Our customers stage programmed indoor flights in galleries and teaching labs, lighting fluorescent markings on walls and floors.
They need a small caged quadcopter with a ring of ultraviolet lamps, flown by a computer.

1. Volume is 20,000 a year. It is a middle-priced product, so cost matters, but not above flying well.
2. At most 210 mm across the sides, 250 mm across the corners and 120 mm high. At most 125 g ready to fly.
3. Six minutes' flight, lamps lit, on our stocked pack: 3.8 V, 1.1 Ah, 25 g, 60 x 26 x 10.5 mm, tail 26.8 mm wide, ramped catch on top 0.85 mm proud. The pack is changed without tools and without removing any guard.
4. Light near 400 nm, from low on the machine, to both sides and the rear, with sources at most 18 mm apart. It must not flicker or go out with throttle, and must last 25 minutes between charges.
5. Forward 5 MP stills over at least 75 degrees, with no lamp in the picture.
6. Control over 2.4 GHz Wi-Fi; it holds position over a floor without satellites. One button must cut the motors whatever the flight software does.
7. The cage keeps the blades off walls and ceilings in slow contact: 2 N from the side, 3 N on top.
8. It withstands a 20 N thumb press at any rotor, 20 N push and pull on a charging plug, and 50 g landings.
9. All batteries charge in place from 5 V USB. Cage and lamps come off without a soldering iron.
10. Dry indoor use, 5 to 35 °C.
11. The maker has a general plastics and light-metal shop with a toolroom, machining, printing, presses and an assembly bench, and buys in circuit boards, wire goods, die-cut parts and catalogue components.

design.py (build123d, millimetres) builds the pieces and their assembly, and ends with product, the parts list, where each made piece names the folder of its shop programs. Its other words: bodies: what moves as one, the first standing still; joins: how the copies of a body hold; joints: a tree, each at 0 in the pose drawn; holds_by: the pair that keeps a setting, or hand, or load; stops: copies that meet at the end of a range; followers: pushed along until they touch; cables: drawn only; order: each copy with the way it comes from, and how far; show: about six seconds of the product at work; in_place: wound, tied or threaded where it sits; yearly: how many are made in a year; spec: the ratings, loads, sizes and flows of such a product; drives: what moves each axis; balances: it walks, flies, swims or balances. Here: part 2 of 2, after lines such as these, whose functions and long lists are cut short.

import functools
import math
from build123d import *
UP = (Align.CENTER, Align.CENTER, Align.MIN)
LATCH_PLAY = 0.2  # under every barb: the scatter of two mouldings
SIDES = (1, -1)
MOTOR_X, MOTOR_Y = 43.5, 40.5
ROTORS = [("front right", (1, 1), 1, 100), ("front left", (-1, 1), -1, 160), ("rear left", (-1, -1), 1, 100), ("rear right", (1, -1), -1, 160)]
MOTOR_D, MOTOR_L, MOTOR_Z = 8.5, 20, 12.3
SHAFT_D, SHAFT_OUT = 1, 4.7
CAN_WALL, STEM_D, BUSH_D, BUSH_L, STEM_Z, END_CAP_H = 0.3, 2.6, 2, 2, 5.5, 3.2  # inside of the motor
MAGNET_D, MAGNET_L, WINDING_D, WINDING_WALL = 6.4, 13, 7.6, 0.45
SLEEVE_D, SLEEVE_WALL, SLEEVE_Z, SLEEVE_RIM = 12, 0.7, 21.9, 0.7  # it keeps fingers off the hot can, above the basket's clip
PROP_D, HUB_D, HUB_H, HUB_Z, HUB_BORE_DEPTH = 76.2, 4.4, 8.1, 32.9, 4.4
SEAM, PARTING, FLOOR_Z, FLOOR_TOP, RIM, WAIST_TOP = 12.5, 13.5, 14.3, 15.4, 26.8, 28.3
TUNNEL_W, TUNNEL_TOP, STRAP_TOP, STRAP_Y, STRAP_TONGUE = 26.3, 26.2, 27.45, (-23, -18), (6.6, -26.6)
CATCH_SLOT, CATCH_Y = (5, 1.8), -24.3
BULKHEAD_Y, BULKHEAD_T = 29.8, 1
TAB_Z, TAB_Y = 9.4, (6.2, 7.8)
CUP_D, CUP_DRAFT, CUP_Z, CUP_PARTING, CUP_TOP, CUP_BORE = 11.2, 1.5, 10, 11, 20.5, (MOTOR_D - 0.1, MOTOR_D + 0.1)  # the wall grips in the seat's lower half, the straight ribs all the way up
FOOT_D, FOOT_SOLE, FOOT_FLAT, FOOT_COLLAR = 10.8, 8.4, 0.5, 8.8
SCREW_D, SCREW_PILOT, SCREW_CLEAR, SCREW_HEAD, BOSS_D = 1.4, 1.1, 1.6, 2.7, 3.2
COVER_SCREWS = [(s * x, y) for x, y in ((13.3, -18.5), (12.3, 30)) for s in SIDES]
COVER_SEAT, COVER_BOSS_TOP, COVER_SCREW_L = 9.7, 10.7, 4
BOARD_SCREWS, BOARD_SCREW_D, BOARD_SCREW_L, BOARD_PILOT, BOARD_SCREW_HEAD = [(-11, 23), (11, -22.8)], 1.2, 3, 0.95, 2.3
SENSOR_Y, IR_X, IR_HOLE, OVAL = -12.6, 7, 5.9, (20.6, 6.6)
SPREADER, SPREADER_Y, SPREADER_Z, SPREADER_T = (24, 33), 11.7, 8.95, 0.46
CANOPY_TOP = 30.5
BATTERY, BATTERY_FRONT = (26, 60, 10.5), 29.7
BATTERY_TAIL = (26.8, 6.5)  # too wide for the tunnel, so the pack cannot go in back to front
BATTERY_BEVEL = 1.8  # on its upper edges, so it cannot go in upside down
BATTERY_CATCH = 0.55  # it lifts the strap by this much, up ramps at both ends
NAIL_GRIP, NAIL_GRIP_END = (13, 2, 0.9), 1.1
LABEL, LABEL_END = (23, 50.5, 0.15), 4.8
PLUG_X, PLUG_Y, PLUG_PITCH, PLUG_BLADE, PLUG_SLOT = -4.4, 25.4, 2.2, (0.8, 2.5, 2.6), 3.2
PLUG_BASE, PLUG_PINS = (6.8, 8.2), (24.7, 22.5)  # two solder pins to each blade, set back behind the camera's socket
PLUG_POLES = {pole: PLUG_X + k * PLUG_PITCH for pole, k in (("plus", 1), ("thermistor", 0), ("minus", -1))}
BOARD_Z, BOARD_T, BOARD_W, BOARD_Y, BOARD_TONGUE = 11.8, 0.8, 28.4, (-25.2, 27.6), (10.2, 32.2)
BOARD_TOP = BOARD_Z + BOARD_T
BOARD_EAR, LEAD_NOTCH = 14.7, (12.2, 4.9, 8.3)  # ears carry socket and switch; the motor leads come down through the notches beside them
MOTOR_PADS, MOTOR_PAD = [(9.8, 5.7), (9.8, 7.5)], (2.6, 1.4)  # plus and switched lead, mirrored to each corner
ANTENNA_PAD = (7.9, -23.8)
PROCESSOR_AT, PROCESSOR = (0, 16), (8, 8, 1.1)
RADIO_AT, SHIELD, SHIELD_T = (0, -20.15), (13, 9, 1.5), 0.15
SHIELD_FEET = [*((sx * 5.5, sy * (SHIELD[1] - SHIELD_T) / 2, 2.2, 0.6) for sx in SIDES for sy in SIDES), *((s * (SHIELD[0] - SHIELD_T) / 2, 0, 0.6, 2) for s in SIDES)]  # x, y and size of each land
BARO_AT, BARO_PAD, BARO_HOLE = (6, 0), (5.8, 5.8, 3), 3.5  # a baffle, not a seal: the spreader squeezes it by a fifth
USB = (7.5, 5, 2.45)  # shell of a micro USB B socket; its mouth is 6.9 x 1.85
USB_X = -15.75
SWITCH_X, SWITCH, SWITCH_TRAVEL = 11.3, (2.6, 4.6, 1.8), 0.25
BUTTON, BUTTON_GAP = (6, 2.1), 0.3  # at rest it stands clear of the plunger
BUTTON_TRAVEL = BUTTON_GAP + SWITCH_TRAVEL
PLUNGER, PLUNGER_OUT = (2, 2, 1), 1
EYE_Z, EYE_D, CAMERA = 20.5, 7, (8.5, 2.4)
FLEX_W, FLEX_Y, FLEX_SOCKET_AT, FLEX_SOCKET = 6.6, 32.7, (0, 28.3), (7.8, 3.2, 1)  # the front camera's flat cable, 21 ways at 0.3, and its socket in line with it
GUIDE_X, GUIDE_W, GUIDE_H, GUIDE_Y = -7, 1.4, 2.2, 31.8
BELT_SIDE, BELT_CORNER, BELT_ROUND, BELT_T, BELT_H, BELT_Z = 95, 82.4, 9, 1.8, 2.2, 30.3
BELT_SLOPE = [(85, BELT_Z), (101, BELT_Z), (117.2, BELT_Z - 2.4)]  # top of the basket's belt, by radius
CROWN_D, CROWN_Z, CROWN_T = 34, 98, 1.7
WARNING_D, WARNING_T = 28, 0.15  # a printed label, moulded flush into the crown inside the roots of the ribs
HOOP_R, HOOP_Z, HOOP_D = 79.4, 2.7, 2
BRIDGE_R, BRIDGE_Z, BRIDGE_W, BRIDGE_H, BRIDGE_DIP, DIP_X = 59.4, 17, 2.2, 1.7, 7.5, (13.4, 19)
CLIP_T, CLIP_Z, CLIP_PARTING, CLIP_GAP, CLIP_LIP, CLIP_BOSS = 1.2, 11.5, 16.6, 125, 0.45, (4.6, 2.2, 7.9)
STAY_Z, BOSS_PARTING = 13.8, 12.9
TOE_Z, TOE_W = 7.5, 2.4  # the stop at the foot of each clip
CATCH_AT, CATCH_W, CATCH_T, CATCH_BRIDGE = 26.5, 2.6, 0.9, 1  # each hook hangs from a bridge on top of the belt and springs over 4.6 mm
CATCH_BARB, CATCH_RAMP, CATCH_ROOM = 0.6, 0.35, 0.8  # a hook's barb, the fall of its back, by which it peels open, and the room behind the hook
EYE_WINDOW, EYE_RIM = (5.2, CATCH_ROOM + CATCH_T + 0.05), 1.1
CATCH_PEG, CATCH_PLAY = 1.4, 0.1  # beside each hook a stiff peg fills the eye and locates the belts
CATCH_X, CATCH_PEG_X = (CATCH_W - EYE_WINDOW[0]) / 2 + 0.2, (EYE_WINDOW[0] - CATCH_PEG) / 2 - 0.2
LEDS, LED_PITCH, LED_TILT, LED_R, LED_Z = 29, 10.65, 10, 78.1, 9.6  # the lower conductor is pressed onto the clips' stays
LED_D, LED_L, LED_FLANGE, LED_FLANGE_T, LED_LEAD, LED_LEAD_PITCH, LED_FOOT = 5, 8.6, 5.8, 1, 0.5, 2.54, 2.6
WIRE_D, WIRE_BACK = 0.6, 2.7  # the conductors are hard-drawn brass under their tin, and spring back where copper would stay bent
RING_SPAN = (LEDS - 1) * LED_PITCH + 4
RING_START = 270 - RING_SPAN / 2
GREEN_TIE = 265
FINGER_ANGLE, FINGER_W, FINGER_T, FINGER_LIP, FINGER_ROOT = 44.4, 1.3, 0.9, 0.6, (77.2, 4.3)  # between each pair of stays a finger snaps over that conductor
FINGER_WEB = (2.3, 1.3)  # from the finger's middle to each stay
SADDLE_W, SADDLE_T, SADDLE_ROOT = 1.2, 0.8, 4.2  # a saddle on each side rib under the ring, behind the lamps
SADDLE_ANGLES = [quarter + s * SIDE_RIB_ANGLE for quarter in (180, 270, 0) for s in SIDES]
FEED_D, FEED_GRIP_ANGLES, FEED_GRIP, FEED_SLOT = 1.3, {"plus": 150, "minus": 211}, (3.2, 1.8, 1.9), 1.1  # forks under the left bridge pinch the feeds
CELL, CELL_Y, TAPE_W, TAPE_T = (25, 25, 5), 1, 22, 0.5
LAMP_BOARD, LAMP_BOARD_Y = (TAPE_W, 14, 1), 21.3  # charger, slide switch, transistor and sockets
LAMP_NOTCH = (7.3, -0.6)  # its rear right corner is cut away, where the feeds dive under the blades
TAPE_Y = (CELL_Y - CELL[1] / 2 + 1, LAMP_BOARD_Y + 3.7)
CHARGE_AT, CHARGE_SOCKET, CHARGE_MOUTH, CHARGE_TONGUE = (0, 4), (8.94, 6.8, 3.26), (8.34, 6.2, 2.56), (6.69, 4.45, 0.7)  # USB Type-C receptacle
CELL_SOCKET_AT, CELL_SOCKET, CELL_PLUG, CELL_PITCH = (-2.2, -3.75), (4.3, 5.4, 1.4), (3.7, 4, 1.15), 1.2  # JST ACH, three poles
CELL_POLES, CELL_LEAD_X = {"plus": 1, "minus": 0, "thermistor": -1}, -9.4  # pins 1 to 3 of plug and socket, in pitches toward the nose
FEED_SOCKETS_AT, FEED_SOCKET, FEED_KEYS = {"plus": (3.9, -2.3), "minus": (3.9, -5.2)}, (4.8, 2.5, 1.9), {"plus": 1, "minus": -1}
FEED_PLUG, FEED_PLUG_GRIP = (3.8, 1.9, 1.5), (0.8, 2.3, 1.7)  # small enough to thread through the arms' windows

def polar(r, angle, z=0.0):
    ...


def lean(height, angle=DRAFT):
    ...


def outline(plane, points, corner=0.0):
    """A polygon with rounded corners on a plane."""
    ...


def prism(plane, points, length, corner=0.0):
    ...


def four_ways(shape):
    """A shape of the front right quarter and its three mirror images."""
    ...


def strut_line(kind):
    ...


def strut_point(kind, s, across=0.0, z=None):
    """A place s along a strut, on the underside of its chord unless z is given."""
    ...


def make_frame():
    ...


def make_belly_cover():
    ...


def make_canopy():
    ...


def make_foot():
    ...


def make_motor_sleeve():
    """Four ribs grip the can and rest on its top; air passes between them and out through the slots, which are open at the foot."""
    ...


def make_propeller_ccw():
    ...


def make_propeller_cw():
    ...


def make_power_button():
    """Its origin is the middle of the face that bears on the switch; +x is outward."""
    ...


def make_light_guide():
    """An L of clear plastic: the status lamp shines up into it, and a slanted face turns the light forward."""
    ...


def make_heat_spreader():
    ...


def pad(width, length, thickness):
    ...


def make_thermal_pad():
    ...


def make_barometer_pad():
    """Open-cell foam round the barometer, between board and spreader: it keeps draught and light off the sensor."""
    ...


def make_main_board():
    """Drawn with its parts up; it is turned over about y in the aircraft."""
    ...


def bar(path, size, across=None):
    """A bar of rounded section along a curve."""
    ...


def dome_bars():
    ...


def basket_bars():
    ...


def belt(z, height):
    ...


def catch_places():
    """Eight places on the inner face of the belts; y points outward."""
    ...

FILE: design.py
def dome_hook():
    back, face, low, top = -CATCH_ROOM, -CATCH_ROOM - CATCH_T, -BELT_H - LATCH_PLAY, BELT_H + CATCH_BRIDGE
    bridge = [(back, BELT_H - 0.2), (back + 0.25, BELT_H + 0.05), (0.05, BELT_H + 0.05), (0.05, BELT_H - 0.3), (1.3, BELT_H - 0.3), (0.6, top), (face + 0.6, top), (face + lean(top - low), top - 0.6)]
    barb = [(face, low), (face - CATCH_BARB, low - CATCH_RAMP), (face - CATCH_BARB, low - CATCH_RAMP - 0.2), (face + 0.3, low - 2), (back - lean(top - low), low - 2)]
    return prism(Plane.YZ.offset(CATCH_X - CATCH_W / 2), bridge + barb, CATCH_W)


def dome_peg():
    outer, inner, top, middle, low = -CATCH_PLAY, CATCH_PLAY - EYE_WINDOW[1], BELT_H - 0.2, BELT_H / 2, -BELT_H - 0.3
    side = [(0.4, 0.2), (0.4, top), (inner + 0.5, top), (inner, middle), (inner + lean(middle - low), low + 0.9), (inner + 0.45, low), (outer - 0.45, low),
            (outer - lean(BELT_H), low + 0.9), (outer, 0.2)]
    flank = [(CATCH_PEG / 2 - lean(abs(z - middle)), z) for z in (low, middle, top)]
    with BuildPart() as peg:
        add(prism(Plane.YZ.offset(CATCH_PEG_X - CATCH_PEG), side, 2 * CATCH_PEG))
        add(prism(Plane.XZ.offset(-1), [(CATCH_PEG_X + s * x, z) for s in SIDES for x, z in flank[::s]], 4), mode=Mode.INTERSECT)
    return peg.part


@functools.cache
def make_dome():
    with BuildPart() as dome:
        with Locations((0, 0, CROWN_Z)):
            Cylinder(CROWN_D / 2, CROWN_T)
        fillet(dome.edges().filter_by(GeomType.CIRCLE), 0.5)
        add([belt(BELT_Z, BELT_H), *(bar(*b) for b in dome_bars()), *(catch.moved(place) for catch in (dome_hook(), dome_peg()) for place in catch_places())])
        with Locations((0, 0, CROWN_Z + CROWN_T / 2 - WARNING_T)):  # the label's bed
            Cylinder(WARNING_D / 2, 1, align=UP, mode=Mode.SUBTRACT)
    return dome.part


def make_warning_label():
    with BuildPart() as label:
        Cylinder(WARNING_D / 2, WARNING_T, align=UP)
    return label.part


def basket_eye():
    wide, deep = EYE_WINDOW
    with BuildPart() as eye:
        with BuildSketch(Plane.XY.offset(-BELT_H)):
            with Locations((0, 1)):
                RectangleRounded(wide + 2 * EYE_RIM, deep + EYE_RIM + 1, 0.9, align=(Align.CENTER, Align.MAX))
            with Locations((0, 0.1)):
                Rectangle(wide, deep + 0.1, align=(Align.CENTER, Align.MAX), mode=Mode.SUBTRACT)
        extrude(amount=BELT_H)
    return eye.part


def clip_place():
    """The front right cup; x points away from the body."""
    return Location((MOTOR_X, MOTOR_Y, 0), (0, 0, math.degrees(math.atan2(MOTOR_Y, MOTOR_X))))


def clip_bore():
    """It grips the cup, and its lip snaps over the cup's rim."""
    low, top = (CUP_D / 2 - lean(z - CUP_PARTING, CUP_DRAFT) - 0.02 for z in (CLIP_Z, CUP_TOP))
    with BuildPart() as bore:
        with BuildSketch(Plane.XZ):
            Polygon((0, CLIP_Z - 0.1), (low + 0.25, CLIP_Z - 0.1), (low, CLIP_Z + 0.4), (top, CUP_TOP + 0.02), (top - CLIP_LIP, CUP_TOP + 0.02), (top - CLIP_LIP, CUP_TOP + 0.4),
                    (top + 0.3, CUP_TOP + 1.6), (0, CUP_TOP + 1.6), align=None)
        revolve(axis=Axis.Z)
    return bore.part.moved(clip_place())


def toe_relief(grow=0.0):
    """The groove in a clip's bore through which the mould forms the top of its toe"""
    ends = []
    for z in (FOOT_COLLAR - LATCH_PLAY - grow, CUP_TOP + 2):
        x, y = CUP_D / 2 + 0.2 + grow + lean(z - FOOT_COLLAR), TOE_W / 2 + 0.4 + lean(z - FOOT_COLLAR)
        ends.append(outline(Plane.XY.offset(z), [(3, -y), (x, -y), (x, y), (3, y)]))
    with BuildPart() as relief:
        loft(ends, ruled=True)
    return relief.part.moved(clip_place())


def clip():
    """A slit collar with a cored boss on its back; a toe at the boss's foot stops under the collar of the aircraft's foot."""
    height = CUP_TOP + 1 - CLIP_Z
    boss, core, out = CLIP_BOSS
    with BuildPart() as part:
        for x, r, low, widest, top in ((0, CUP_D / 2 + CLIP_T, CLIP_Z, CLIP_PARTING, CLIP_Z + height), (out, boss / 2, TOE_Z, BOSS_PARTING, CLIP_Z + height - 0.2)):
            with BuildSketch(Plane.XZ):
                Polygon((x, low), (x + r - lean(widest - low, CUP_DRAFT), low), (x + r, widest), (x + r - lean(top - widest, CUP_DRAFT), top), (x, top), align=None)
            revolve(axis=Axis((x, 0, 0), (0, 0, 1)))
        with Locations((FOOT_D / 2 - FOOT_FLAT - 0.1, 0, TOE_Z + 0.1)):
            Box(1.7, TOE_W, FOOT_COLLAR - TOE_Z, align=(Align.MIN, Align.CENTER, Align.MIN))
        with BuildSketch(Plane.XZ):
            Polygon((out, TOE_Z - 0.1), (out + core / 2, TOE_Z - 0.1), (out + core / 2 - 0.15, BOSS_PARTING + 0.5), (out + core / 2, CUP_TOP + 1), (out, CUP_TOP + 1), align=None)
        revolve(axis=Axis((out, 0, 0), (0, 0, 1)), mode=Mode.SUBTRACT)
        middle = 174
        loft([outline(Plane.XY.offset(z), [polar(2 - grow, middle), polar(12, middle - CLIP_GAP / 2 - grow * 3), polar(14, middle), polar(12, middle + CLIP_GAP / 2 + grow * 3)])
              for z, grow in ((CLIP_Z - 1, 0), (CUP_TOP + 2, 0.4))], ruled=True, mode=Mode.SUBTRACT)
    return part.part.moved(clip_place())


def finger_plane(width):
    """The upright plane at one side of the front right finger; x is the radius."""
    return Plane((0, 0, 0), x_dir=polar(1, FINGER_ANGLE), z_dir=polar(1, FINGER_ANGLE - 90)).offset(-width / 2)


def ring_finger():
    """It stands on a web between two stays, and its lip holds the lower conductor down on them."""
    (r, z), (root_r, root_z) = conductor_seat(-1), FINGER_ROOT
    face, lip = r + WIRE_D / 2 + 0.02, z + WIRE_D / 2 + 0.05
    side = [(root_r - FINGER_T / 2, root_z), (root_r + FINGER_T / 2, root_z), (face + FINGER_T, lip - 0.3), (face + FINGER_T - 0.3, lip + 0.9), (face + 0.1, lip + 0.9),
            (face - FINGER_LIP, lip + 0.2), (face - FINGER_LIP, lip), (face - 0.02, lip), (face, z - WIRE_D / 2)]
    with BuildPart() as finger:
        add(prism(finger_plane(FINGER_W), side, FINGER_W))
        with BuildSketch(finger_plane(2 * FINGER_WEB[0])):
            SlotCenterPoint((Vector(FINGER_ROOT) + Vector(HOOP_R - 0.8, HOOP_Z + 0.1)) / 2, FINGER_ROOT, 1.3)
        extrude(amount=sum(FINGER_WEB))
    return finger.part


def ring_saddle():
    """The lower conductor lies in its groove and the upper leans on its horn, so the ring can neither sag nor roll outward. It stands on +x."""
    (r, z), (top_r, top_z), half = conductor_seat(-1), conductor_seat(1), WIRE_D / 2
    out, top, inner = top_r + half + 0.05 + SADDLE_T, top_z + half, r - half - 0.1 - SADDLE_T
    side = [(out + lean(top - SADDLE_ROOT), SADDLE_ROOT - 0.8), (out, top + 0.4), (out - SADDLE_T + 0.4, top + 0.4), (out - SADDLE_T, top - 0.2), (r + half + 0.02, z), (r + half - 0.1, z - half),
            (r - half + 0.1, z - half), (r - half - 0.02, z), (r - half - 0.35, z + 0.6), (inner, z + 0.6), (inner - lean(z - SADDLE_ROOT), SADDLE_ROOT + 0.4)]
    flank = [(SADDLE_W / 2 + lean(z - h), h) for h in (SADDLE_ROOT - 1, top + 1)]
    with BuildPart() as saddle:
        add(prism(Plane.XZ.offset(-SADDLE_W), side, 2 * SADDLE_W))
        add(prism(Plane.YZ.offset(r - 3), [(s * y, h) for s in SIDES for y, h in flank[::s]], 6), mode=Mode.INTERSECT)
    return saddle.part


def feed_grip():
    """A fork under the bridge, on +x: its slot is narrower than a feed, and takes the pull off the solder joint."""
    (wide, deep, high), top = FEED_GRIP, BRIDGE_Z - BRIDGE_H / 2
    prong = [(wide / 2, top + 0.3), (wide / 2 - lean(high), top - high), (FEED_SLOT / 2 + 0.3, top - high), (FEED_SLOT / 2, top - high + 0.4), (FEED_SLOT / 2, top + 0.05)]
    with BuildPart() as grip:
        add(prism(Plane.YZ.offset(BRIDGE_R - deep / 2), prong + [(-y, z) for y, z in prong[::-1]], deep))
    return grip.part


def bridge_line():
    """Height of the front and rear bridges across the aircraft: they dip under the camera and the battery."""
    half = [(DIP_X[0], BRIDGE_DIP), (DIP_X[1], BRIDGE_Z), (BRIDGE_R + 5, BRIDGE_Z)]
    return [(-x, z) for x, z in half[::-1]] + half


def bridges():
    with BuildPart() as part:
        with BuildSketch():
            Circle(BRIDGE_R + BRIDGE_W / 2)
            Circle(BRIDGE_R - BRIDGE_W / 2, mode=Mode.SUBTRACT)
            with GridLocations(2 * MOTOR_X, 2 * MOTOR_Y, 2, 2):
                Circle(CUP_D / 2 + 0.5, mode=Mode.SUBTRACT)
        extrude(amount=BRIDGE_Z + 2)
        with BuildSketch(Plane.XZ):
            with BuildLine():
                FilletPolyline(*bridge_line(), radius=1.5)
            trace(line_width=BRIDGE_H)
        extrude(amount=BRIDGE_R + 5, both=True, mode=Mode.INTERSECT)
    return part.part


@functools.cache
def make_basket():
    with BuildPart() as rim:  # the belt drops away from the dome's toward each corner
        with BuildSketch(Plane.XZ):
            Polygon(*BELT_SLOPE, *[(r, z - BELT_H) for r, z in BELT_SLOPE[::-1]], align=None)
        revolve(axis=Axis.Z)
        add(belt(BELT_Z - 6, 7), mode=Mode.INTERSECT)
    with BuildPart() as basket:
        with Locations((0, 0, HOOP_Z)):
            Torus(HOOP_R, HOOP_D / 2)
        add([rim.part, bridges(), *four_ways(clip()), *four_ways(ring_finger()), *(bar(*b) for b in basket_bars()), *(basket_eye().moved(place) for place in catch_places())])
        add([ring_saddle().rotate(Axis.Z, angle) for angle in SADDLE_ANGLES] + [feed_grip().rotate(Axis.Z, angle) for angle in FEED_GRIP_ANGLES.values()])
        add(four_ways(clip_bore() + toe_relief()), mode=Mode.SUBTRACT)
    return basket.part


# ---------------------------------------------------------------- lamp

def led_seat(along=0.0, up=0.0):
    """(radius, height) of a place in a lamp, from the back of its flange."""
    c, s = math.cos(math.radians(LED_TILT)), math.sin(math.radians(LED_TILT))
    return LED_R + along * c + up * s, LED_Z - along * s + up * c


def conductor_seat(side):
    return led_seat(-WIRE_BACK, side * (LED_LEAD_PITCH + LED_LEAD + WIRE_D - 0.04) / 2)


def conductor(side):
    with BuildPart() as wire:
        with BuildSketch(Plane.XZ):
            with Locations((conductor_seat(side)[0], 0)):
                Circle(WIRE_D / 2)
        revolve(axis=Axis.Z, revolution_arc=RING_SPAN)
    return wire.part


def make_plus_conductor():
    return conductor(1)


def make_minus_conductor():
    return conductor(-1)


def make_led():
    with BuildPart() as led:
        Cylinder(LED_D / 2, LED_L - LED_D / 2, align=UP)
        with Locations((0, 0, LED_L - LED_D / 2)):
            Sphere(LED_D / 2)
        Cylinder(LED_FLANGE / 2, LED_FLANGE_T, align=UP)
        with Locations(*[(s * LED_LEAD_PITCH / 2, 0, -WIRE_BACK - LED_LEAD / 2) for s in SIDES]):  # each lead's end is bent to lie along its conductor
            Box(LED_LEAD, LED_LEAD, WIRE_BACK + LED_LEAD / 2, align=UP)
            with Locations((0, -LED_LEAD / 2, 0)):
                Box(LED_LEAD, LED_FOOT, LED_LEAD, align=(Align.CENTER, Align.MIN, Align.MIN))
    return led.part


def tie(width, thickness, tail):
    """A loop drawn tight round the hoop and the lower conductor, with its twisted tail."""
    hoop, wire = Vector(0, HOOP_Z), Vector(conductor_seat(-1)) - Vector(HOOP_R, 0)
    way = (wire - hoop).normalized()
    turn = math.degrees(math.acos((HOOP_D - WIRE_D) / 2 / (wire - hoop).length))
    flanks = [way.rotate(Axis.Z, s * turn) for s in SIDES]
    with BuildPart() as part:
        with BuildSketch(Plane.XZ):
            for grow, mode in ((thickness, Mode.ADD), (0, Mode.SUBTRACT)):
                a, b = HOOP_D / 2 + grow, WIRE_D / 2 + grow
                with BuildLine():
                    ThreePointArc(hoop + flanks[0] * a, hoop - way * a, hoop + flanks[1] * a)
                    Line(hoop + flanks[1] * a, wire + flanks[1] * b)
                    ThreePointArc(wire + flanks[1] * b, wire + way * b, wire + flanks[0] * b)
                    Line(wire + flanks[0] * b, hoop + flanks[0] * a)
                make_face(mode=mode)
        extrude(amount=width / 2, both=True)
        knot = wire + way * (WIRE_D / 2 + thickness * 0.9)
        with Locations(Location((knot.X, 0, knot.Y), (90, 0, 0))):
            Cylinder(thickness * 0.75, tail, align=UP)
    return part.part


def make_twist_tie():
    return tie(2, 1, 4.2)


def make_lamp_cell():
    with BuildPart() as cell:
        Box(*CELL, align=UP)
        fillet(cell.edges(), 1.2)
    return cell.part


def make_cell_wrap():
    """Polyimide tape over the cell's sealed left edge and its protection circuit at the front."""
    w, l, h = CELL
    with BuildPart() as wrap:
        with Locations((0, 0, 0.6)):
            Box(w + 0.3, l + 0.3, h - 0.45, align=UP)
        fillet(wrap.edges().group_by(Axis.Z)[-1] + wrap.edges().filter_by(Axis.Z), 1.35)
        add(make_lamp_cell(), mode=Mode.SUBTRACT)
        with Locations((5, -5, 0)):
            Box(w + 1, l + 1, h + 1, align=UP, mode=Mode.SUBTRACT)
    return wrap.part


def make_foam_tape():
    return pad(TAPE_W, TAPE_Y[1] - TAPE_Y[0], TAPE_T)


def make_lamp_board():
    (x, y), (notch_x, notch_y) = (size / 2 for size in LAMP_BOARD[:2]), LAMP_NOTCH
    with BuildPart() as board:
        with BuildSketch() as plan:
            Polygon((-x, -y), (notch_x, -y), (notch_x, notch_y), (x, notch_y), (x, y), (-x, y), align=None)
            fillet(plan.vertices(), 1)
        extrude(amount=LAMP_BOARD[2])
    return board.part


# ---------------------------------------------------------------- bought units

def tube(outer, inner, z, length):
    with BuildPart() as part:
        with BuildSketch(Plane.XY.offset(z)):
            Circle(outer / 2)
            Circle(inner / 2, mode=Mode.SUBTRACT)
        extrude(amount=length)
    return part.part


def make_motor_can():
    with BuildPart() as can:
        Cylinder(MOTOR_D / 2, MOTOR_L, align=UP)
        fillet(can.edges().sort_by(Axis.Z)[-1], 0.4)
        Cylinder(MOTOR_D / 2 - CAN_WALL, MOTOR_L - 0.5, align=UP, mode=Mode.SUBTRACT)
        add(tube(STEM_D, BUSH_D, STEM_Z, MOTOR_L - STEM_Z))
        Cylinder(BUSH_D / 2, MOTOR_L, align=UP, mode=Mode.SUBTRACT)
        with Locations((0, 0, MOTOR_L - 1)):
            with PolarLocations(2.6, 4):
                Cylinder(0.55, 1, align=UP, mode=Mode.SUBTRACT)
    return can.part


def make_motor_magnet():
    return tube(MAGNET_D, STEM_D, STEM_Z, MAGNET_L)


def make_motor_bush():
    return tube(BUSH_D, SHAFT_D + 0.04, 0, BUSH_L)


def make_motor_end_cap():
    """The plastic cap with its thrust face and two brushes."""
    with BuildPart() as cap:
        Cylinder(MOTOR_D / 2 - CAN_WALL, END_CAP_H, align=UP)
        with Locations((0, 0, 1.2)):
            Cylinder(3, END_CAP_H, align=UP, mode=Mode.SUBTRACT)
        with Locations(*[(s * 0.92, s * 1.3, 2) for s in SIDES]):
            Box(0.2, 3.6, 0.6, align=UP)
    return cap.part


def make_motor_rotor():
    """Shaft, commutator and self-supporting cup winding."""
    with BuildPart() as rotor:
        with Locations((0, 0, 1.22)):
            Cylinder(SHAFT_D / 2, MOTOR_L + SHAFT_OUT - 1.22, align=UP)
        chamfer(rotor.edges().sort_by(Axis.Z)[-1], 0.15)
        with Locations((0, 0, 1.7)):
            Cylinder(0.8, STEM_Z - 1.8, align=UP)
        with Locations((0, 0, 3.8)):
            Cylinder(WINDING_D / 2, 1, align=UP)
        add(tube(WINDING_D, WINDING_D - 2 * WINDING_WALL, 4.8, MAGNET_L + 0.7))
    return rotor.part


def make_flight_battery():
    """Its origin is the middle of the lower front edge."""
    (w, l, h), (tail_w, tail_l) = BATTERY, BATTERY_TAIL
    with BuildPart() as battery:
        Box(w, l - 2, h, align=(Align.CENTER, Align.MAX, Align.MIN))
        chamfer(battery.edges().filter_by(Axis.Y).group_by(Axis.Z)[-1], BATTERY_BEVEL)
        fillet(battery.edges().filter_by(Axis.Y).group_by(Axis.Z)[0], 0.8)
        chamfer(battery.faces().sort_by(Axis.Y)[-1].edges(), 0.4)
        with BuildPart() as tail:
            with Locations((0, -l, 0)):
                Box(tail_w, tail_l, h, align=(Align.CENTER, Align.MIN, Align.MIN))
            fillet(tail.edges() - tail.faces().sort_by(Axis.Y)[-1].edges(), 0.7)
        for y, wide, long in ((tail_l - l, w, 2 * (l - tail_l)), (-l, tail_w, 2 * tail_l)):  # seam between the two shells
            with BuildSketch(Plane.XY.offset(h / 2)):
                with Locations((0, y + long / 4)):
                    Rectangle(wide + 0.2, long / 2)
                    Rectangle(wide - 0.3, long / 2 - 0.3, mode=Mode.SUBTRACT)
            extrude(amount=0.2, mode=Mode.SUBTRACT)
        y, edge = CATCH_Y - BATTERY_FRONT - CATCH_SLOT[1] / 2, TUNNEL_TOP - FLOOR_TOP
        catch = [(y - (edge - h) - 0.1, h - 0.1), (y + 2, h - 0.1), (y + 0.8, edge + BATTERY_CATCH), (y + BATTERY_CATCH, edge + BATTERY_CATCH)]
        add(prism(Plane.YZ.offset(0.3 - CATCH_SLOT[0] / 2), catch, CATCH_SLOT[0] - 0.6))
        y = NAIL_GRIP_END - l
        add(prism(Plane.YZ.offset(-NAIL_GRIP[0] / 2), [(y, 0), (y + NAIL_GRIP[1], 0), (y + NAIL_GRIP[1] - 0.6, NAIL_GRIP[2]), (y, NAIL_GRIP[2])], NAIL_GRIP[0]), mode=Mode.SUBTRACT)
        with BuildSketch():
            with Locations((0, LABEL_END - l + LABEL[1] / 2)):
                RectangleRounded(*LABEL[:2], 1.2)
        extrude(amount=LABEL[2], mode=Mode.SUBTRACT)
        with Locations(*[(x, 0, 0) for x in PLUG_POLES.values()]):  # its contacts close on the blades
            Box(PLUG_BLADE[0], 2 * PLUG_SLOT, PLUG_BLADE[2] + 0.6, align=UP, mode=Mode.SUBTRACT)
    return battery.part


def make_battery_connector():
    """Its base stands in a hole of the frame's floor, which takes the pack's push. The solder pins are left off"""
    rise = FLOOR_TOP - BOARD_TOP
    with BuildPart() as plug:
        Box(*PLUG_BASE, rise - 0.2, align=UP)
        with Locations(*[(x - PLUG_X, BATTERY_FRONT - PLUG_Y - PLUG_SLOT / 2, rise - 0.2) for x in PLUG_POLES.values()]):
            Box(*PLUG_BLADE[:2], PLUG_BLADE[2] + 0.2, align=UP)
        chamfer(plug.edges(Select.LAST).filter_by(Axis.Z).group_by(Axis.Y)[0], 0.25)
    return plug.part


def make_usb_socket():
    """Micro USB B; its mouth looks toward -x, and the board lies on z = 0."""
    w, l, h = USB
    with BuildPart() as socket:
        add(prism(Plane.YZ, [(-w / 2, 0), (w / 2, 0), (w / 2, -1.4), (w / 2 - 1, -h), (1 - w / 2, -h), (-w / 2, -1.4)][::-1], l, 0.4).mirror(Plane.XY.offset(-h / 2)))
        add(prism(Plane.YZ, [(-3.45, -2.12), (3.45, -2.12), (3.45, -1.1), (2.65, -0.27), (-2.65, -0.27), (-3.45, -1.1)], 3.6, 0.25), mode=Mode.SUBTRACT)
        with Locations((2.2, 0, -1.55)):
            Box(3, 5, 0.6)
    return socket.part


def block(width, length, height):
    with BuildPart() as part:
        Box(width, length, height, align=UP)
    return part.part


def make_switch_body():
    """Its plunger runs in a pocket that opens toward -x."""
    with BuildPart() as body:
        Box(*SWITCH, align=UP)
        with Locations((-SWITCH[0] / 2, 0, SWITCH[2] / 2)):
            Box(2 * (PLUNGER[0] - PLUNGER_OUT + SWITCH_TRAVEL), PLUNGER[1] + 0.08, PLUNGER[2] + 0.08, mode=Mode.SUBTRACT)
    return body.part


def make_switch_plunger():
    return block(*PLUNGER)


def make_shield_can():
    """Between its six feet the rim stands clear of the tracks."""
    with BuildPart() as can:
        with BuildSketch():
            for x, y, w, l in SHIELD_FEET:
                with Locations((x, y)):
                    Rectangle(w - 0.2, l - 0.2)
            Rectangle(*SHIELD[:2], mode=Mode.INTERSECT)
        extrude(amount=0.25)
        with Locations((0, 0, 0.25)):
            Box(*SHIELD[:2], SHIELD[2] - 0.25, align=UP)
        Box(SHIELD[0] - 2 * SHIELD_T, SHIELD[1] - 2 * SHIELD_T, SHIELD[2] - SHIELD_T, align=UP, mode=Mode.SUBTRACT)
    return can.part


def make_camera_socket():
    """A flip-lock socket for the flat cable; its mouth looks toward +y."""
    with BuildPart() as socket:
        Box(*FLEX_SOCKET, align=UP)
        with Locations((0, FLEX_SOCKET[1] / 2, FLEX_SOCKET[2] / 2)):
            Box(FLEX_W + 0.1, 3.6, 0.25, mode=Mode.SUBTRACT)
    return socket.part


def feed_plug_shape(pole, play):
    """The plug lies along x; one bevelled edge keys it, on the left for plus and on the right for minus."""
    length, w, h = FEED_PLUG[0] + 2 * play, FEED_KEYS[pole] * (FEED_PLUG[1] / 2 + play), FEED_PLUG[2] / 2 + play
    return prism(Plane.YZ.offset(-length / 2), [(-w, -h), (w, -h), (w, h / 3), (w / 2, h), (-w, h)][::FEED_KEYS[pole]], length)


def make_feed_socket(pole):
    with BuildPart() as socket:
        Box(*FEED_SOCKET, align=UP)
        add(feed_plug_shape(pole, 0.02).moved(Location(FEED_PLUG_IN)), mode=Mode.SUBTRACT)
    return socket.part


def make_feed_plug(pole):
    with BuildPart() as plug:
        add(feed_plug_shape(pole, 0))
        with Locations((FEED_PLUG[0] / 2, 0, 0)):
            Box(*FEED_PLUG_GRIP, align=(Align.MIN, Align.CENTER, Align.CENTER))
    return plug.part


def cell_plug_shape(play):
    """Its leads leave toward -x; one bevelled corner keys it."""
    x, y = CELL_PLUG[0] / 2 + play, CELL_PLUG[1] / 2 + play
    return prism(Plane.XY, [(-x, -y), (x, -y), (x, y - 0.6), (x - 0.6, y), (-x, y)], CELL_PLUG[2] + play)


def make_cell_socket():
    """The plug is pressed into it from above."""
    with BuildPart() as socket:
        Box(*CELL_SOCKET, align=UP)
        add(cell_plug_shape(0.02).moved(Location(CELL_PLUG_IN)), mode=Mode.SUBTRACT)
    return socket.part


def make_cell_plug():
    with BuildPart() as plug:
        add(cell_plug_shape(0))
    return plug.part


def make_charge_socket():
    """USB Type-C; its mouth looks toward +y. The shell's four stakes, which are soldered through the board, are left off"""
    mouth = Plane((0, CHARGE_SOCKET[1] / 2, CHARGE_SOCKET[2] / 2), x_dir=(1, 0, 0), z_dir=(0, -1, 0))
    with BuildPart() as socket:
        for (width, depth, height), mode in ((CHARGE_SOCKET, Mode.ADD), (CHARGE_MOUTH, Mode.SUBTRACT)):
            with BuildSketch(mouth):
                SlotOverall(width, height)
            extrude(amount=depth, mode=mode)
        with BuildSketch(mouth.offset(CHARGE_MOUTH[1])):
            Rectangle(CHARGE_TONGUE[0], CHARGE_TONGUE[2])
        extrude(amount=-CHARGE_TONGUE[1])
    return socket.part


def make_infrared_eye():
    with BuildPart() as eye:
        Cylinder(IR_HOLE / 2 - 0.3, 3, align=UP)
        with Locations((0, 0, 2.3)):
            Sphere(2.1)
    return eye.part


def camera(side, deep, barrel, long):
    """A module that looks along +z."""
    with BuildPart() as part:
        Box(side, side, deep, align=UP)
        Cylinder(barrel / 2, deep + long, align=UP)
        with Locations((0, 0, deep + long - 0.5)):
            Cone(barrel / 6, barrel / 3, 0.5, align=UP, mode=Mode.SUBTRACT)
    return part.part


def make_front_camera():
    return camera(*CAMERA, EYE_D - 0.4, 2.2)


def make_down_camera():
    return camera(5, 2, 4, 1.1)


def make_screw(d, length, head):
    with BuildPart() as screw:
        with BuildSketch(Plane.XZ):
            Polygon((0, -length), (0.1 * d, -length), (d / 2, 0.8 * d - length), (d / 2, 0), (head / 2, 0), (head / 2, head / 4), (head / 3, 0.83 * d), (0, 0.83 * d), align=None)
        revolve(axis=Axis.Z)
        with Locations((0, 0, 0.4 * d)):
            for w, l in ((d, d / 4), (d / 4, d)):
                Box(w, l, d, align=UP, mode=Mode.SUBTRACT)
    return screw.part


def under_board(x, y, z=BOARD_Z):
    return Location((x, y, z), (0, 180, 0))


def on_lamp_board(x, y):
    return Vector(x, LAMP_BOARD_Y + y, CELL_Z + LAMP_BOARD[2])


def rotor_at(sx, sy, z, angle=0):
    return Location((sx * MOTOR_X, sy * MOTOR_Y, z), (0, 0, angle))


def led_place(k):
    r, z = led_seat()
    return Rot(0, 0, 270 + (k - (LEDS - 1) / 2) * LED_PITCH) * Location((r, 0, z), (0, 90 + LED_TILT, 0))


PLUNGER_AT = (SWITCH_X + SWITCH[0] / 2 + PLUNGER_OUT, 0, BOARD_Z - SWITCH[2] / 2)
BUTTON_AT = (PLUNGER_AT[0] + BUTTON_GAP, 0, TAB_Z + 1.1)
CELL_Z = CANOPY_TOP + TAPE_T
FEED_PLUG_IN = Vector(FEED_SOCKET[0] - FEED_PLUG[0], 0, FEED_SOCKET[2]) / 2
CELL_PLUG_IN = Vector((CELL_PLUG[0] - CELL_SOCKET[0]) / 2, 0, CELL_SOCKET[2] - CELL_PLUG[2])
FEED_PLUGS_AT = {pole: on_lamp_board(*place) + FEED_PLUG_IN for pole, place in FEED_SOCKETS_AT.items()}
CELL_PLUG_AT = on_lamp_board(*CELL_SOCKET_AT) + CELL_PLUG_IN

if __name__ == "__main__":
    can, magnet, bush, end_cap, rotor = make_motor_can(), make_motor_magnet(), make_motor_bush(), make_motor_end_cap(), make_motor_rotor()
    foot, led, eye, sleeve = make_foot(), make_led(), make_infrared_eye(), make_motor_sleeve()
    ccw, cw = make_propeller_ccw(), make_propeller_cw()

    cover_screw, board_screw = make_screw(SCREW_D, COVER_SCREW_L, SCREW_HEAD), make_screw(BOARD_SCREW_D, BOARD_SCREW_L, BOARD_SCREW_HEAD)
    corners = [place for _, place, _, _ in ROTORS]
    assembly = Compound(children=[
        Location() * make_frame(),  # Frame-1
        Location() * make_belly_cover(),  # Belly cover-1
        Location() * make_canopy(),  # Canopy-1
        *[rotor_at(sx, sy, 0, math.degrees(math.atan2(sy, sx))) * foot for sx, sy in corners],  # Foot
        *[rotor_at(*c, MOTOR_Z) * can for c in corners],  # Motor can
        *[rotor_at(*c, MOTOR_Z) * magnet for c in corners],  # Motor magnet
        *[rotor_at(*c, MOTOR_Z + z) * bush for c in corners for z in (STEM_Z, MOTOR_L - BUSH_L)],  # Motor bush
        *[rotor_at(*c, MOTOR_Z) * end_cap for c in corners],  # Motor end cap
        *[rotor_at(*c, MOTOR_Z) * rotor for c in corners],  # Motor rotor
        *[rotor_at(*c, SLEEVE_Z) * sleeve for c in corners],  # Motor sleeve
        *[rotor_at(*c, HUB_Z, angle) * ccw for _, c, hand, angle in ROTORS if hand > 0],  # Propeller CCW
        *[rotor_at(*c, HUB_Z, angle) * cw for _, c, hand, angle in ROTORS if hand < 0],  # Propeller CW
        under_board(0, 0, BOARD_TOP) * make_main_board(),  # Main board-1
        under_board(*PROCESSOR_AT) * block(*PROCESSOR),  # Vision processor-1
        under_board(*RADIO_AT) * make_shield_can(),  # Shield can-1
        under_board(0, SENSOR_Y) * make_down_camera(),  # Down camera-1
        under_board(IR_X, SENSOR_Y) * eye,  # Infrared emitter-1
        under_board(-IR_X, SENSOR_Y) * eye,  # Infrared receiver-1
        Location((USB_X, 0, BOARD_Z)) * make_usb_socket(),  # USB socket-1
        Location((PLUG_X, PLUG_Y, BOARD_TOP)) * make_battery_connector(),  # Battery connector-1
        under_board(*FLEX_SOCKET_AT) * make_camera_socket(),  # Camera socket-1
        under_board(SWITCH_X, 0) * make_switch_body(),  # Power switch-1
        under_board(PLUNGER_AT[0] - PLUNGER[0] / 2, 0, BOARD_Z - (SWITCH[2] - PLUNGER[2]) / 2) * make_switch_plunger(),  # Switch plunger-1
        Location(BUTTON_AT) * make_power_button(),  # Power button-1
        under_board(*PROCESSOR_AT, BOARD_Z - PROCESSOR[2]) * make_thermal_pad(),  # Thermal pad-1
        under_board(*BARO_AT) * make_barometer_pad(),  # Barometer pad-1
        Location((0, SPREADER_Y, SPREADER_Z)) * make_heat_spreader(),  # Heat spreader-1
        Location((0, BULKHEAD_Y + BULKHEAD_T + 0.1, EYE_Z), (-90, 0, 0)) * make_front_camera(),  # Front camera-1
        Location((GUIDE_X, GUIDE_Y, EYE_Z)) * make_light_guide(),  # Light guide-1
        *[under_board(x, y) * board_screw for x, y in BOARD_SCREWS],  # Board screw
        *[under_board(x, y, COVER_SEAT) * cover_screw for x, y in COVER_SCREWS],  # Cover screw
        Location((0, BATTERY_FRONT, FLOOR_TOP)) * make_flight_battery(),  # Flight battery-1
        Location() * make_basket(),  # Basket-1
        Location() * make_dome(),  # Dome-1
        Location((0, 0, CROWN_Z + CROWN_T / 2 - WARNING_T)) * make_warning_label(),  # Warning label-1
        *[led_place(k) * led for k in range(LEDS)],  # LED
        Location((0, 0, conductor_seat(1)[1]), (0, 0, RING_START)) * make_plus_conductor(),  # Plus conductor-1
        Location((0, 0, conductor_seat(-1)[1]), (0, 0, RING_START)) * make_minus_conductor(),  # Minus conductor-1
        Location(polar(HOOP_R, GREEN_TIE), (0, 0, GREEN_TIE)) * make_twist_tie(),  # Twist tie-1
        Location((0, sum(TAPE_Y) / 2, CANOPY_TOP)) * make_foam_tape(),  # Foam tape-1
        Location((0, CELL_Y, CELL_Z)) * make_lamp_cell(),  # Lamp cell-1
        Location((0, CELL_Y, CELL_Z)) * make_cell_wrap(),  # Cell wrap-1
        Location((0, LAMP_BOARD_Y, CELL_Z)) * make_lamp_board(),  # Lamp board-1
        Location(on_lamp_board(*CHARGE_AT)) * make_charge_socket(),  # Charge socket-1
        Location(on_lamp_board(*CELL_SOCKET_AT)) * make_cell_socket(),  # Cell socket-1
        Location(CELL_PLUG_AT) * make_cell_plug(),  # Cell plug-1
        Location(on_lamp_board(*FEED_SOCKETS_AT["plus"])) * make_feed_socket("plus"),  # Plus socket-1
        Location(on_lamp_board(*FEED_SOCKETS_AT["minus"])) * make_feed_socket("minus"),  # Minus socket-1
        Location(FEED_PLUGS_AT["plus"]) * make_feed_plug("plus"),  # Plus plug-1
        Location(FEED_PLUGS_AT["minus"]) * make_feed_plug("minus"),  # Minus plug-1
    ])


def cable(d, finish, points):
    """A cable through points of the airframe; at each it heads from the point before to the point after."""
    points = [Vector(p) for p in points]
    ways = [((p - a).normalized() if a != p else Vector()) + ((b - p).normalized() if b != p else Vector()) for a, p, b in zip(points[:1] + points, points, points[1:] + points[-1:])]
    return {"d": d, "finish": finish, "through": [["airframe", [round(v, 2) for v in p], [round(v, 3) for v in w.normalized()]] for p, w in zip(points, ways)]}


def motor_lead(sx, sy, side, finish):
    """From the end cap, out of the cup, along the groove of the inner strut and down through the board's notch to a pad on its open face."""
    length, (x, y) = strut_line("inner")[2], MOTOR_PADS[side > 0]
    cup = [strut_point("inner", length + s, side * 0.37, CUP_Z + z) for s, z in ((3.2, MOTOR_Z - CUP_Z), (2.6, 1.1), (1.4, 0.68), (-0.6, 0.68))]
    groove = [strut_point("inner", s, side * 0.37) + Vector(0, 0, rise) for s, rise in ((length - 3, 0.9), (length / 2, 0.9), (3, 0.9), (-0.6, 0.7))]
    notch = [strut_point("inner", -2.6, side * 0.45, BOARD_Z + 0.7), Vector(LEAD_NOTCH[0], y, BOARD_Z - 0.55)]
    return cable(0.7, finish, [(sx * p.X, sy * p.Y, p.Z) for p in (*cup, *groove, *notch, Vector(x, y, BOARD_Z - 0.35))])


def antenna(sx):
    """A wire antenna in the groove of a rear corner strut; it comes round the board's rear edge to a pad on its open face."""
    x, y = ANTENNA_PAD[0], -ANTENNA_PAD[1]
    groove = [strut_point("corner", s) + Vector(0, 0, 0.8) for s in (-1.8, 2, 12, strut_line("corner")[2] - 2)]
    points = [Vector(x, y, BOARD_Z - 0.3), Vector(x + 2.4, y + 1.2, BOARD_Z - 0.45), Vector(x + 4.2, y + 2.8, BOARD_Z + 0.6), *groove]
    return cable(0.6, "black plastic", [(sx * p.X, -p.Y, p.Z) for p in points])


def to_conductor(pole, side, *angles):
    """A feed runs through its fork, and with a slack bight to a lap joint on the inner side of its conductor."""
    (r, z), grip_z = conductor_seat(side), BRIDGE_Z - BRIDGE_H / 2 - FEED_D / 2
    fork = [polar(BRIDGE_R + out, FEED_GRIP_ANGLES[pole], grip_z) for out in (-2.5, 0, 2.5)]
    return fork, [polar(r - WIRE_D / 2 - gap, angle, z + gap / 3) for angle, gap in zip(angles, (1.2, 0))]


def cell_lead(pole, finish):
    """From the cell's protection board, round a quarter turn, into the back of its plug."""
    end = CELL_PLUG_AT + Vector(-CELL_PLUG[0] / 2, CELL_POLES[pole] * CELL_PITCH, CELL_PLUG[2] / 2)
    start = Vector(CELL_LEAD_X - CELL_POLES[pole] * CELL_PITCH, CELL_Y + CELL[1] / 2 + 0.15, CELL_Z + CELL[2] - 2)
    bend = end.Y - start.Y - 0.3
    turn = [Vector(start.X + bend, end.Y - bend, start.Z) + polar(bend, angle) - Vector(0, 0, drop) for angle, drop in ((180, 0), (135, 0.1), (90, 0.4))]
    return cable(0.6, finish, [start, *turn, end])


def from_plug(pole):
    """A feed leaves its plug and dives over the canopy's bevel, down the right flank."""
    start = FEED_PLUGS_AT[pole] + Vector(FEED_PLUG[0] / 2 + FEED_PLUG_GRIP[0], 0, 0)
    return [start, *[(x, start.Y - 0.4, z) for x, z in ((9.6, 32.25), (12.6, 31), (16.3, 28.45), (17.7, 25), (17.7, 21))]]


# The yellow feeds go down the right flank and round the chin. Both are soldered to the ring on its jig. Each has a plug of its own, and is threaded
# plug first through the left arms; unplugged, each draws out again, and ring and basket come off
PLUS_FORK, PLUS_JOINT = to_conductor("plus", 1, 164.5, 167.5)
MINUS_FORK, MINUS_JOINT = to_conductor("minus", -1, 218, 221)
PLUS_FEED = [*from_plug("plus"), (17.6, 22, 15.5), (17.6, 26.6, 10.9), (15.8, 33, 10.2), (9, 35.4, 10.4), (0, 36.2, 10.4), (-9, 35.4, 10.4), (-15.8, 33, 10.2), (-21, 28.6, 11.2),
             (-26, 27.4, 14.6), (-33, 26.2, 16.2), (-39, 25.6, 16), (-44.5, 26.3, 15.6), *PLUS_FORK, (-59.5, 31.5, 13.5), (-66, 27.5, 12.4), *PLUS_JOINT]
MINUS_FEED = [*from_plug("minus"), (17.6, 19.6, 15), (17.4, 25.6, 9.6), (15.2, 32.6, 8.8), (9, 34.6, 8.9), (0, 35.4, 8.9), (-9, 34.6, 8.9), (-15.2, 32.6, 8.8), (-18.4, 27, 10.6),
              (-20, 22.4, 15.6), (-23.4, 16.4, 18), (-23, 10, 16.8), (-20.7, 3, 16), (-21.4, -7, 16.4), (-24.6, -16.6, 17.6), (-24.6, -23, 16), (-22, -29, 15.8), (-21, -35.6, 14.6),
              (-24.5, -38, 10), (-30, -33.5, 8.4), (-36, -27.5, 8.8), (-40.5, -25.6, 12), (-44.5, -26.8, 14.9), *MINUS_FORK, (-56.6, -34.8, 13.4), (-59, -40, 10.2), *MINUS_JOINT]
FLEX_Z = BOARD_Z - FLEX_SOCKET[2] / 2
# The flat cable hangs past the board's front edge and is folded back into its socket, all in one plane, with slack for the tweezers
CAMERA_FLEX = [(FLEX_SOCKET_AT[0], y, z) for y, z in ((FLEX_Y, EYE_Z - CAMERA[0] / 2), (FLEX_Y, FLOOR_Z), (FLEX_Y + 0.3, BOARD_Z - 0.6), (FLEX_Y - 0.6, 9.9), (31.1, 10.4), (30.2, FLEX_Z), (FLEX_SOCKET_AT[1], FLEX_Z))]
MOTOR = "coreless motor 8520, 3.7 V 8 W, 14,000 rpm/V, 0.37 ohm, class F winding, 1 mm shaft"
FEED_NAMES = {pole: f"keyed wire-to-board connector, 1 pole, 3 A, with lock, coding {coding}" for pole, coding in (("plus", "A"), ("minus", "B"))}
CELL_PLUG_NAME = "JST ACH keyed wire-to-board connector, 3 poles at 1.2 mm, 2 A"
SWITCH_NAME = "side-push tact switch 12 V 50 mA"
CELL_NAME = "lithium polymer cell 502525, 3.7 V 300 mAh, with protection board, 10k thermistor and plugged leads, in the order plus, minus, thermistor"
GREY, BLACK = "#3a3d42 plastic", "#161618 plastic"
MADE = {
    "Frame": ("PC-ABS", GREY), "Belly cover": ("PC-ABS", "#4a4e54 plastic"), "Canopy": ("PC-ABS", "white plastic"), "Foot": ("TPE", "#2c2e32 plastic"),
    "Propeller CCW": ("PA6", "#222428 plastic"), "Propeller CW": ("PA6", "#222428 plastic"), "Motor sleeve": ("PA6", "#222428 plastic"), "Power button": ("PC-ABS", GREY), "Light guide": ("PC", "clear"),
    "Main board": ("FR4", "green plastic"), "Lamp board": ("FR4", "white plastic"), "Heat spreader": ("aluminium 5052-H32", "black anodised"),
    "Barometer pad": ("foam", "black plastic"), "Foam tape": ("foam", "white plastic"),
    "Dome": ("PP", BLACK), "Basket": ("PP", BLACK), "Plus conductor": ("brass C260", "tin"), "Minus conductor": ("brass C260", "tin")}
BOUGHT = {
    "Motor can": (MOTOR, "chrome", 1.6), "Motor magnet": (MOTOR, "steel", 2.3), "Motor bush": (MOTOR, "brass", 0.04), "Motor end cap": (MOTOR, "black plastic", 0.15),
    "Motor rotor": (MOTOR, "copper", 0.9),
    "Thermal pad": ("self-adhesive thermal gap pad 8 x 8 x 1.75, 3 W/mK", "grey plastic", 0.2),
    "Vision processor": ("STM32H743 flight and vision processor, BGA 8 x 8", "black plastic", 0.15), "Shield can": ("shield can 13 x 9 x 1.5", "tin", 0.2),
    "Down camera": ("optical flow camera module, SPI", "black plastic", 0.15), "Front camera": ("camera module 5 MP, 82.6 degrees, 8-bit JPEG port, with flat cable", "black plastic", 0.5),
    "Camera socket": ("flip-lock socket for a flat cable, 21 ways at 0.3 mm", "#d8d2c0 plastic", 0.05),
    "Infrared emitter": ("infrared emitter 940 nm with hood", "black plastic", 0.15), "Infrared receiver": ("infrared PIN photodiode 940 nm with hood", "black plastic", 0.15),
    "USB socket": ("micro USB B socket 5 V 1.8 A", "steel", 0.25), "Battery connector": ("blade connector, 3 poles, 20 A", "black plastic", 0.5),
    "Power switch": (SWITCH_NAME, "steel", 0.04), "Switch plunger": (SWITCH_NAME, "black plastic", 0.01),
    "Flight battery": ("lithium battery pack 3.8 V 1100 mAh, with protection and thermistor", "#25262b plastic", 25),
    "LED": ("ultraviolet LED 5 mm, 400 nm, with built-in 51 ohm resistor, 4.2 V 20 mA", "#6f9bff plastic", 0.28),
    "Warning label": ("printed in-mould label 28 mm, polypropylene film: Blades! Keep hands and faces away until they stand still", "yellow plastic", 0.1),
    "Twist tie": ("plastic-coated wire tie", "#1f6b52 plastic", 0.1), "Charge socket": ("USB Type-C socket, 6 contacts, 5 V 3 A", "steel", 0.55),
    **{f"{pole.title()} {half}": (name, "white plastic", 0.03) for pole, name in FEED_NAMES.items() for half in ("socket", "plug")},
    "Cell socket": (CELL_PLUG_NAME, "white plastic", 0.04), "Cell plug": (CELL_PLUG_NAME, "white plastic", 0.03),
    "Lamp cell": (CELL_NAME, "aluminium", 6), "Cell wrap": ("polyimide tape", "#c8861a plastic", 0.1)}


def copies(name, count):
    return [f"{name}-{k + 1}" for k in range(count)]


def motor_copies(k):
    return [f"Motor {part}-{k + 1}" for part in ("can", "magnet", "end cap", "rotor")] + [f"Motor bush-{2 * k + n}" for n in (1, 2)]


PROPELLERS = [f"Propeller {'CCW' if hand > 0 else 'CW'}-{k // 2 + 1}" for k, (_, _, hand, _) in enumerate(ROTORS)]
ON_BOARD = ["Vision processor-1", "Shield can-1", "Down camera-1", "Infrared emitter-1", "Infrared receiver-1", "USB socket-1", "Camera socket-1"]
ON_LAMP_BOARD = ["Charge socket-1", "Cell socket-1", "Plus socket-1", "Minus socket-1"]
ABOVE, BELOW = [0, 0, 1], [0, 0, -1]


def spin(turns):
    return {name: hand * turns * 360 for name, _, hand, _ in ROTORS}


product = {
    "name": "Caged quadcopter with ultraviolet LED ring",
    "yearly": 20000,  # airframe and cage are volume mouldings; the lamp is soldered by hand on a jig
    "pieces": {**{name: {"folder": name.lower().replace(" ", "_"), "material": material, "finish": finish} for name, (material, finish) in MADE.items()},
               **{name: {"bought": bought, "finish": finish, "grams": grams} for name, (bought, finish, grams) in BOUGHT.items()},
               "Board screw": {"bought": f"TAPPING {BOARD_SCREW_D}x{BOARD_SCREW_L}", "finish": "blackened steel"},
               "Cover screw": {"bought": f"TAPPING {SCREW_D}x{COVER_SCREW_L}", "finish": "blackened steel"}},
    "bodies": {"airframe": ["Frame-1"], "button": ["Power button-1"], "plunger": ["Switch plunger-1"],
               **{f"{name} rotor": [f"Motor rotor-{k + 1}", PROPELLERS[k]] for k, (name, *_) in enumerate(ROTORS)}},
    "joins": [*[[copy, "Frame-1", "press"] for copy in copies("Motor can", 4) + copies("Foot", 4)],
              *[[copy, f"Motor rotor-{k + 1}", "press"] for k, copy in enumerate(PROPELLERS)],
              *[[copy, f"Motor can-{k + 1}", "press"] for k, copy in enumerate(copies("Motor sleeve", 4))],
              *[[copy, "Main board-1", "solder"] for copy in ON_BOARD + ["Battery connector-1", "Power switch-1"]],
              ["Barometer pad-1", "Main board-1", "glue"], ["Cell wrap-1", "Lamp cell-1", "glue"], ["Thermal pad-1", "Heat spreader-1", "glue"],
              ["Front camera-1", "Frame-1", "glue"], ["Light guide-1", "Frame-1", "glue"],
              ["Canopy-1", "Frame-1", "snap"], ["Flight battery-1", "Frame-1", "snap"], ["Basket-1", "Frame-1", "snap"], ["Dome-1", "Basket-1", "snap"], ["Warning label-1", "Dome-1", "weld"],
              *[[copy, wire, "solder"] for copy in copies("LED", LEDS) for wire in ("Plus conductor-1", "Minus conductor-1")],
              ["Minus conductor-1", "Basket-1", "snap"], *[["Twist tie-1", other, "tie"] for other in ("Basket-1", "Minus conductor-1")],
              *[[copy, "Lamp board-1", "solder"] for copy in ON_LAMP_BOARD],
              *[[copy, "Foam tape-1", "glue"] for copy in ("Canopy-1", "Lamp cell-1", "Lamp board-1")]],
    "joints": [*[{"name": name, "type": "hinge", "on": "airframe", "moves": f"{name} rotor", "at": [sx * MOTOR_X, sy * MOTOR_Y, HUB_Z], "axis": ABOVE} for name, (sx, sy), _, _ in ROTORS],
               {"name": "power", "type": "slide", "on": "airframe", "moves": "button", "at": list(BUTTON_AT), "axis": [-1, 0, 0], "range": [0, BUTTON_TRAVEL], "holds_by": "hand"},
               {"name": "switch", "type": "slide", "on": "airframe", "moves": "plunger", "at": list(PLUNGER_AT), "axis": [-1, 0, 0], "range": [0, SWITCH_TRAVEL]}],
    "followers": [{"joint": "switch", "between": ["Switch plunger-1", "Power button-1"], "toward": -1}],  # the switch's own dome pushes the plunger out
    "stops": [{"joint": "power", "at": 0, "between": ["Power button-1", "Frame-1"]}, {"joint": "switch", "at": SWITCH_TRAVEL, "between": ["Switch plunger-1", "Power switch-1"]}],
    # Direct drive, no gearing, brake or encoder. A hover takes 18,100 rpm, 1.48 mN m, 2.3 A and 5.0 W of each motor; by the end of a flight its winding, without the sleeve, is at 87 to 112 C,
    # of the 155 C that it stands. With the pack's 50 milliohms counted, full throttle gives 22,700 rpm, 2.3 mN m and 3.6 A at 3.8 V and lifts 1.6 times the weight; with
    # hot windings 1.4 times, and 1.23 times at 3.5 V. Each turns one way only, where a hinge turns both
    "drives": [{"joint": name, "by": [f"Motor can-{k + 1}", f"Motor rotor-{k + 1}"], "rated": 0.002, "peak": 0.004, "speed": 136000} for k, (name, *_) in enumerate(ROTORS)],
    "balances": True,
    # Rails
    #   VBAT  3.8 V, 7 A in a hover, 15 A at full throttle, 20 A at the current limit: flight battery, blade connector J1, inner planes of the main board
    #   VBUS  5 V, 0.5 A: micro USB J2, to the charger U5, which reads the pack's thermistor
    #   +3V6  0.75 A: boost converter U6, its 1.5 A coil L1 and its 2 A diode D8, for the three regulators and the latch U7
    #   +3V3  0.55 A: regulator U11, for processor, radio and sensors;  +2V8 and +1V5  0.1 A each: U8 and U9, for the front camera
    #   lamp  3.7 V, 0.57 A at most: lamp cell, its plug, transistor and slide switch on the lamp board, two plugged yellow wires, ring conductors, 29 LEDs in
    #         parallel, each with its own resistor. The lamp board charges the cell at 0.15 A from its USB Type-C socket, which faces the nose between the front rotors
    # Motors: front right Q1 at J3, front left Q2 at J4, rear left Q3 at J5, rear right Q4 at J6, each with a shunt, limited to 5 A, by two leads in its inner strut
    # Sensors: inertial U3, barometer U4, time-of-flight ranger U10 with the infrared pair, and down camera sit on the board; the front camera's flat cable plugs
    #   into J7; the antennas end at J8 and J11
    # Stop: the power button SW1 drops the latch U7, which takes away +3V3 and with it every motor's gate drive; the aircraft has no brake or fan
    "cables": [*[motor_lead(sx, sy, side, colour) for _, (sx, sy), hand, _ in ROTORS
                 for side, colour in zip(SIDES, ("black plastic", "white plastic") if hand > 0 else ("blue plastic", "red plastic"))],
               *[antenna(sx) for sx in SIDES],
               cable(0.2, "#c8861a plastic", CAMERA_FLEX), cell_lead("plus", "red plastic"), cell_lead("thermistor", "white plastic"), cell_lead("minus", "black plastic"),
               cable(FEED_D, "yellow plastic", PLUS_FEED), cable(FEED_D, "yellow plastic", MINUS_FEED)],
    "order": [
        {"put": ["Frame-1"]},
        *[{"put": motor_copies(k), "from": ABOVE, "travel": 20} for k in range(4)],
        {"put": copies("Foot", 4), "from": BELOW, "travel": 10},
        {"put": ["Light guide-1"], "path": [[0, -2.5, 0], [0, 0, 20]]},
        {"put": ["Front camera-1"], "from": ABOVE, "travel": 20},
        {"group": "board", "steps": [
            {"put": ["Main board-1"]},
            {"put": ON_BOARD, "from": BELOW, "travel": 10},
            {"put": ["Power switch-1", "Switch plunger-1"], "from": BELOW, "travel": 10},
            {"put": ["Battery connector-1"], "from": ABOVE, "travel": 10},
            {"put": ["Barometer pad-1"], "from": BELOW, "travel": 10}]},
        {"put": ["@board"], "from": BELOW, "travel": 25},
        {"put": copies("Board screw", 2), "from": BELOW, "travel": 15},
        {"put": ["Power button-1"], "from": BELOW, "travel": 15},
        {"group": "belly", "steps": [{"put": ["Belly cover-1"]}, {"put": ["Heat spreader-1"], "from": ABOVE, "travel": 10}, {"put": ["Thermal pad-1"], "from": ABOVE, "travel": 10}]},
        {"put": ["@belly"], "from": BELOW, "travel": 20},
        {"put": copies("Cover screw", 4), "from": BELOW, "travel": 15},
        {"put": ["Canopy-1"], "from": ABOVE, "travel": 15},
        {"put": ["Basket-1"], "from": BELOW, "travel": 35},
        {"group": "ring", "steps": [{"put": ["Minus conductor-1"]}, {"put": copies("LED", LEDS), "from": ABOVE, "travel": 15}, {"put": ["Plus conductor-1"], "from": ABOVE, "travel": 15}]},
        {"put": ["@ring"], "from": ABOVE, "travel": 45},
        {"put": ["Twist tie-1"], "in_place": "tied"},
        {"put": ["Foam tape-1"], "from": ABOVE, "travel": 10},
        {"group": "lamp board", "steps": [{"put": ["Lamp board-1"]}, {"put": ON_LAMP_BOARD, "from": ABOVE, "travel": 10}]},
        {"put": ["@lamp board"], "from": ABOVE, "travel": 10},
        {"put": ["Plus plug-1", "Minus plug-1"], "from": [1, 0, 0], "travel": 10},
        {"put": ["Cell plug-1"], "from": ABOVE, "travel": 10},  # it comes crimped to the cell's leads, and is pressed home before the cell is stuck down
        {"group": "cell", "steps": [{"put": ["Lamp cell-1"]}, {"put": ["Cell wrap-1"], "from": ABOVE, "travel": 10}]},
        {"put": ["@cell"], "from": ABOVE, "travel": 10},
        {"put": copies("Motor sleeve", 4), "from": ABOVE, "travel": 20},
        {"put": PROPELLERS, "from": ABOVE, "travel": 10},
        {"group": "dome", "steps": [{"put": ["Dome-1"]}, {"put": ["Warning label-1"], "from": ABOVE, "travel": 10}]},  # joined in the mould
        {"put": ["@dome"], "from": ABOVE, "travel": 30},
        {"put": ["Flight battery-1"], "from": [0, -1, 0], "travel": 130}],
    "show": [{"move": {"power": BUTTON_TRAVEL}, "seconds": 0.3}, {"move": {"power": 0}, "light": True, "seconds": 0.5},
             {"move": spin(2), "seconds": 1.5}, {"move": spin(14), "seconds": 3.7, "steady": True}],
    "spec": {"size": [192, 192, 105], "grams": 114, "volts": 3.8, "watts": 26, "run_hours": 0.1,
             "loads": [{"on": "Frame-1", "newtons": 20, "way": BELOW, "at": [MOTOR_X, MOTOR_Y, CUP_TOP]}, {"on": "Dome-1", "newtons": 3, "way": BELOW, "at": [0, 0, CROWN_Z]},
                       {"on": "Basket-1", "newtons": 2, "way": [-1, 0, 0], "at": [BELT_SIDE, 0, BELT_Z - BELT_H / 2]},
                       *[{"on": "Charge socket-1", "newtons": 20, "way": [0, s, 0], "at": list(on_lamp_board(*CHARGE_AT) + Vector(0, 0, CHARGE_SOCKET[2] / 2))} for s in SIDES]]},
}
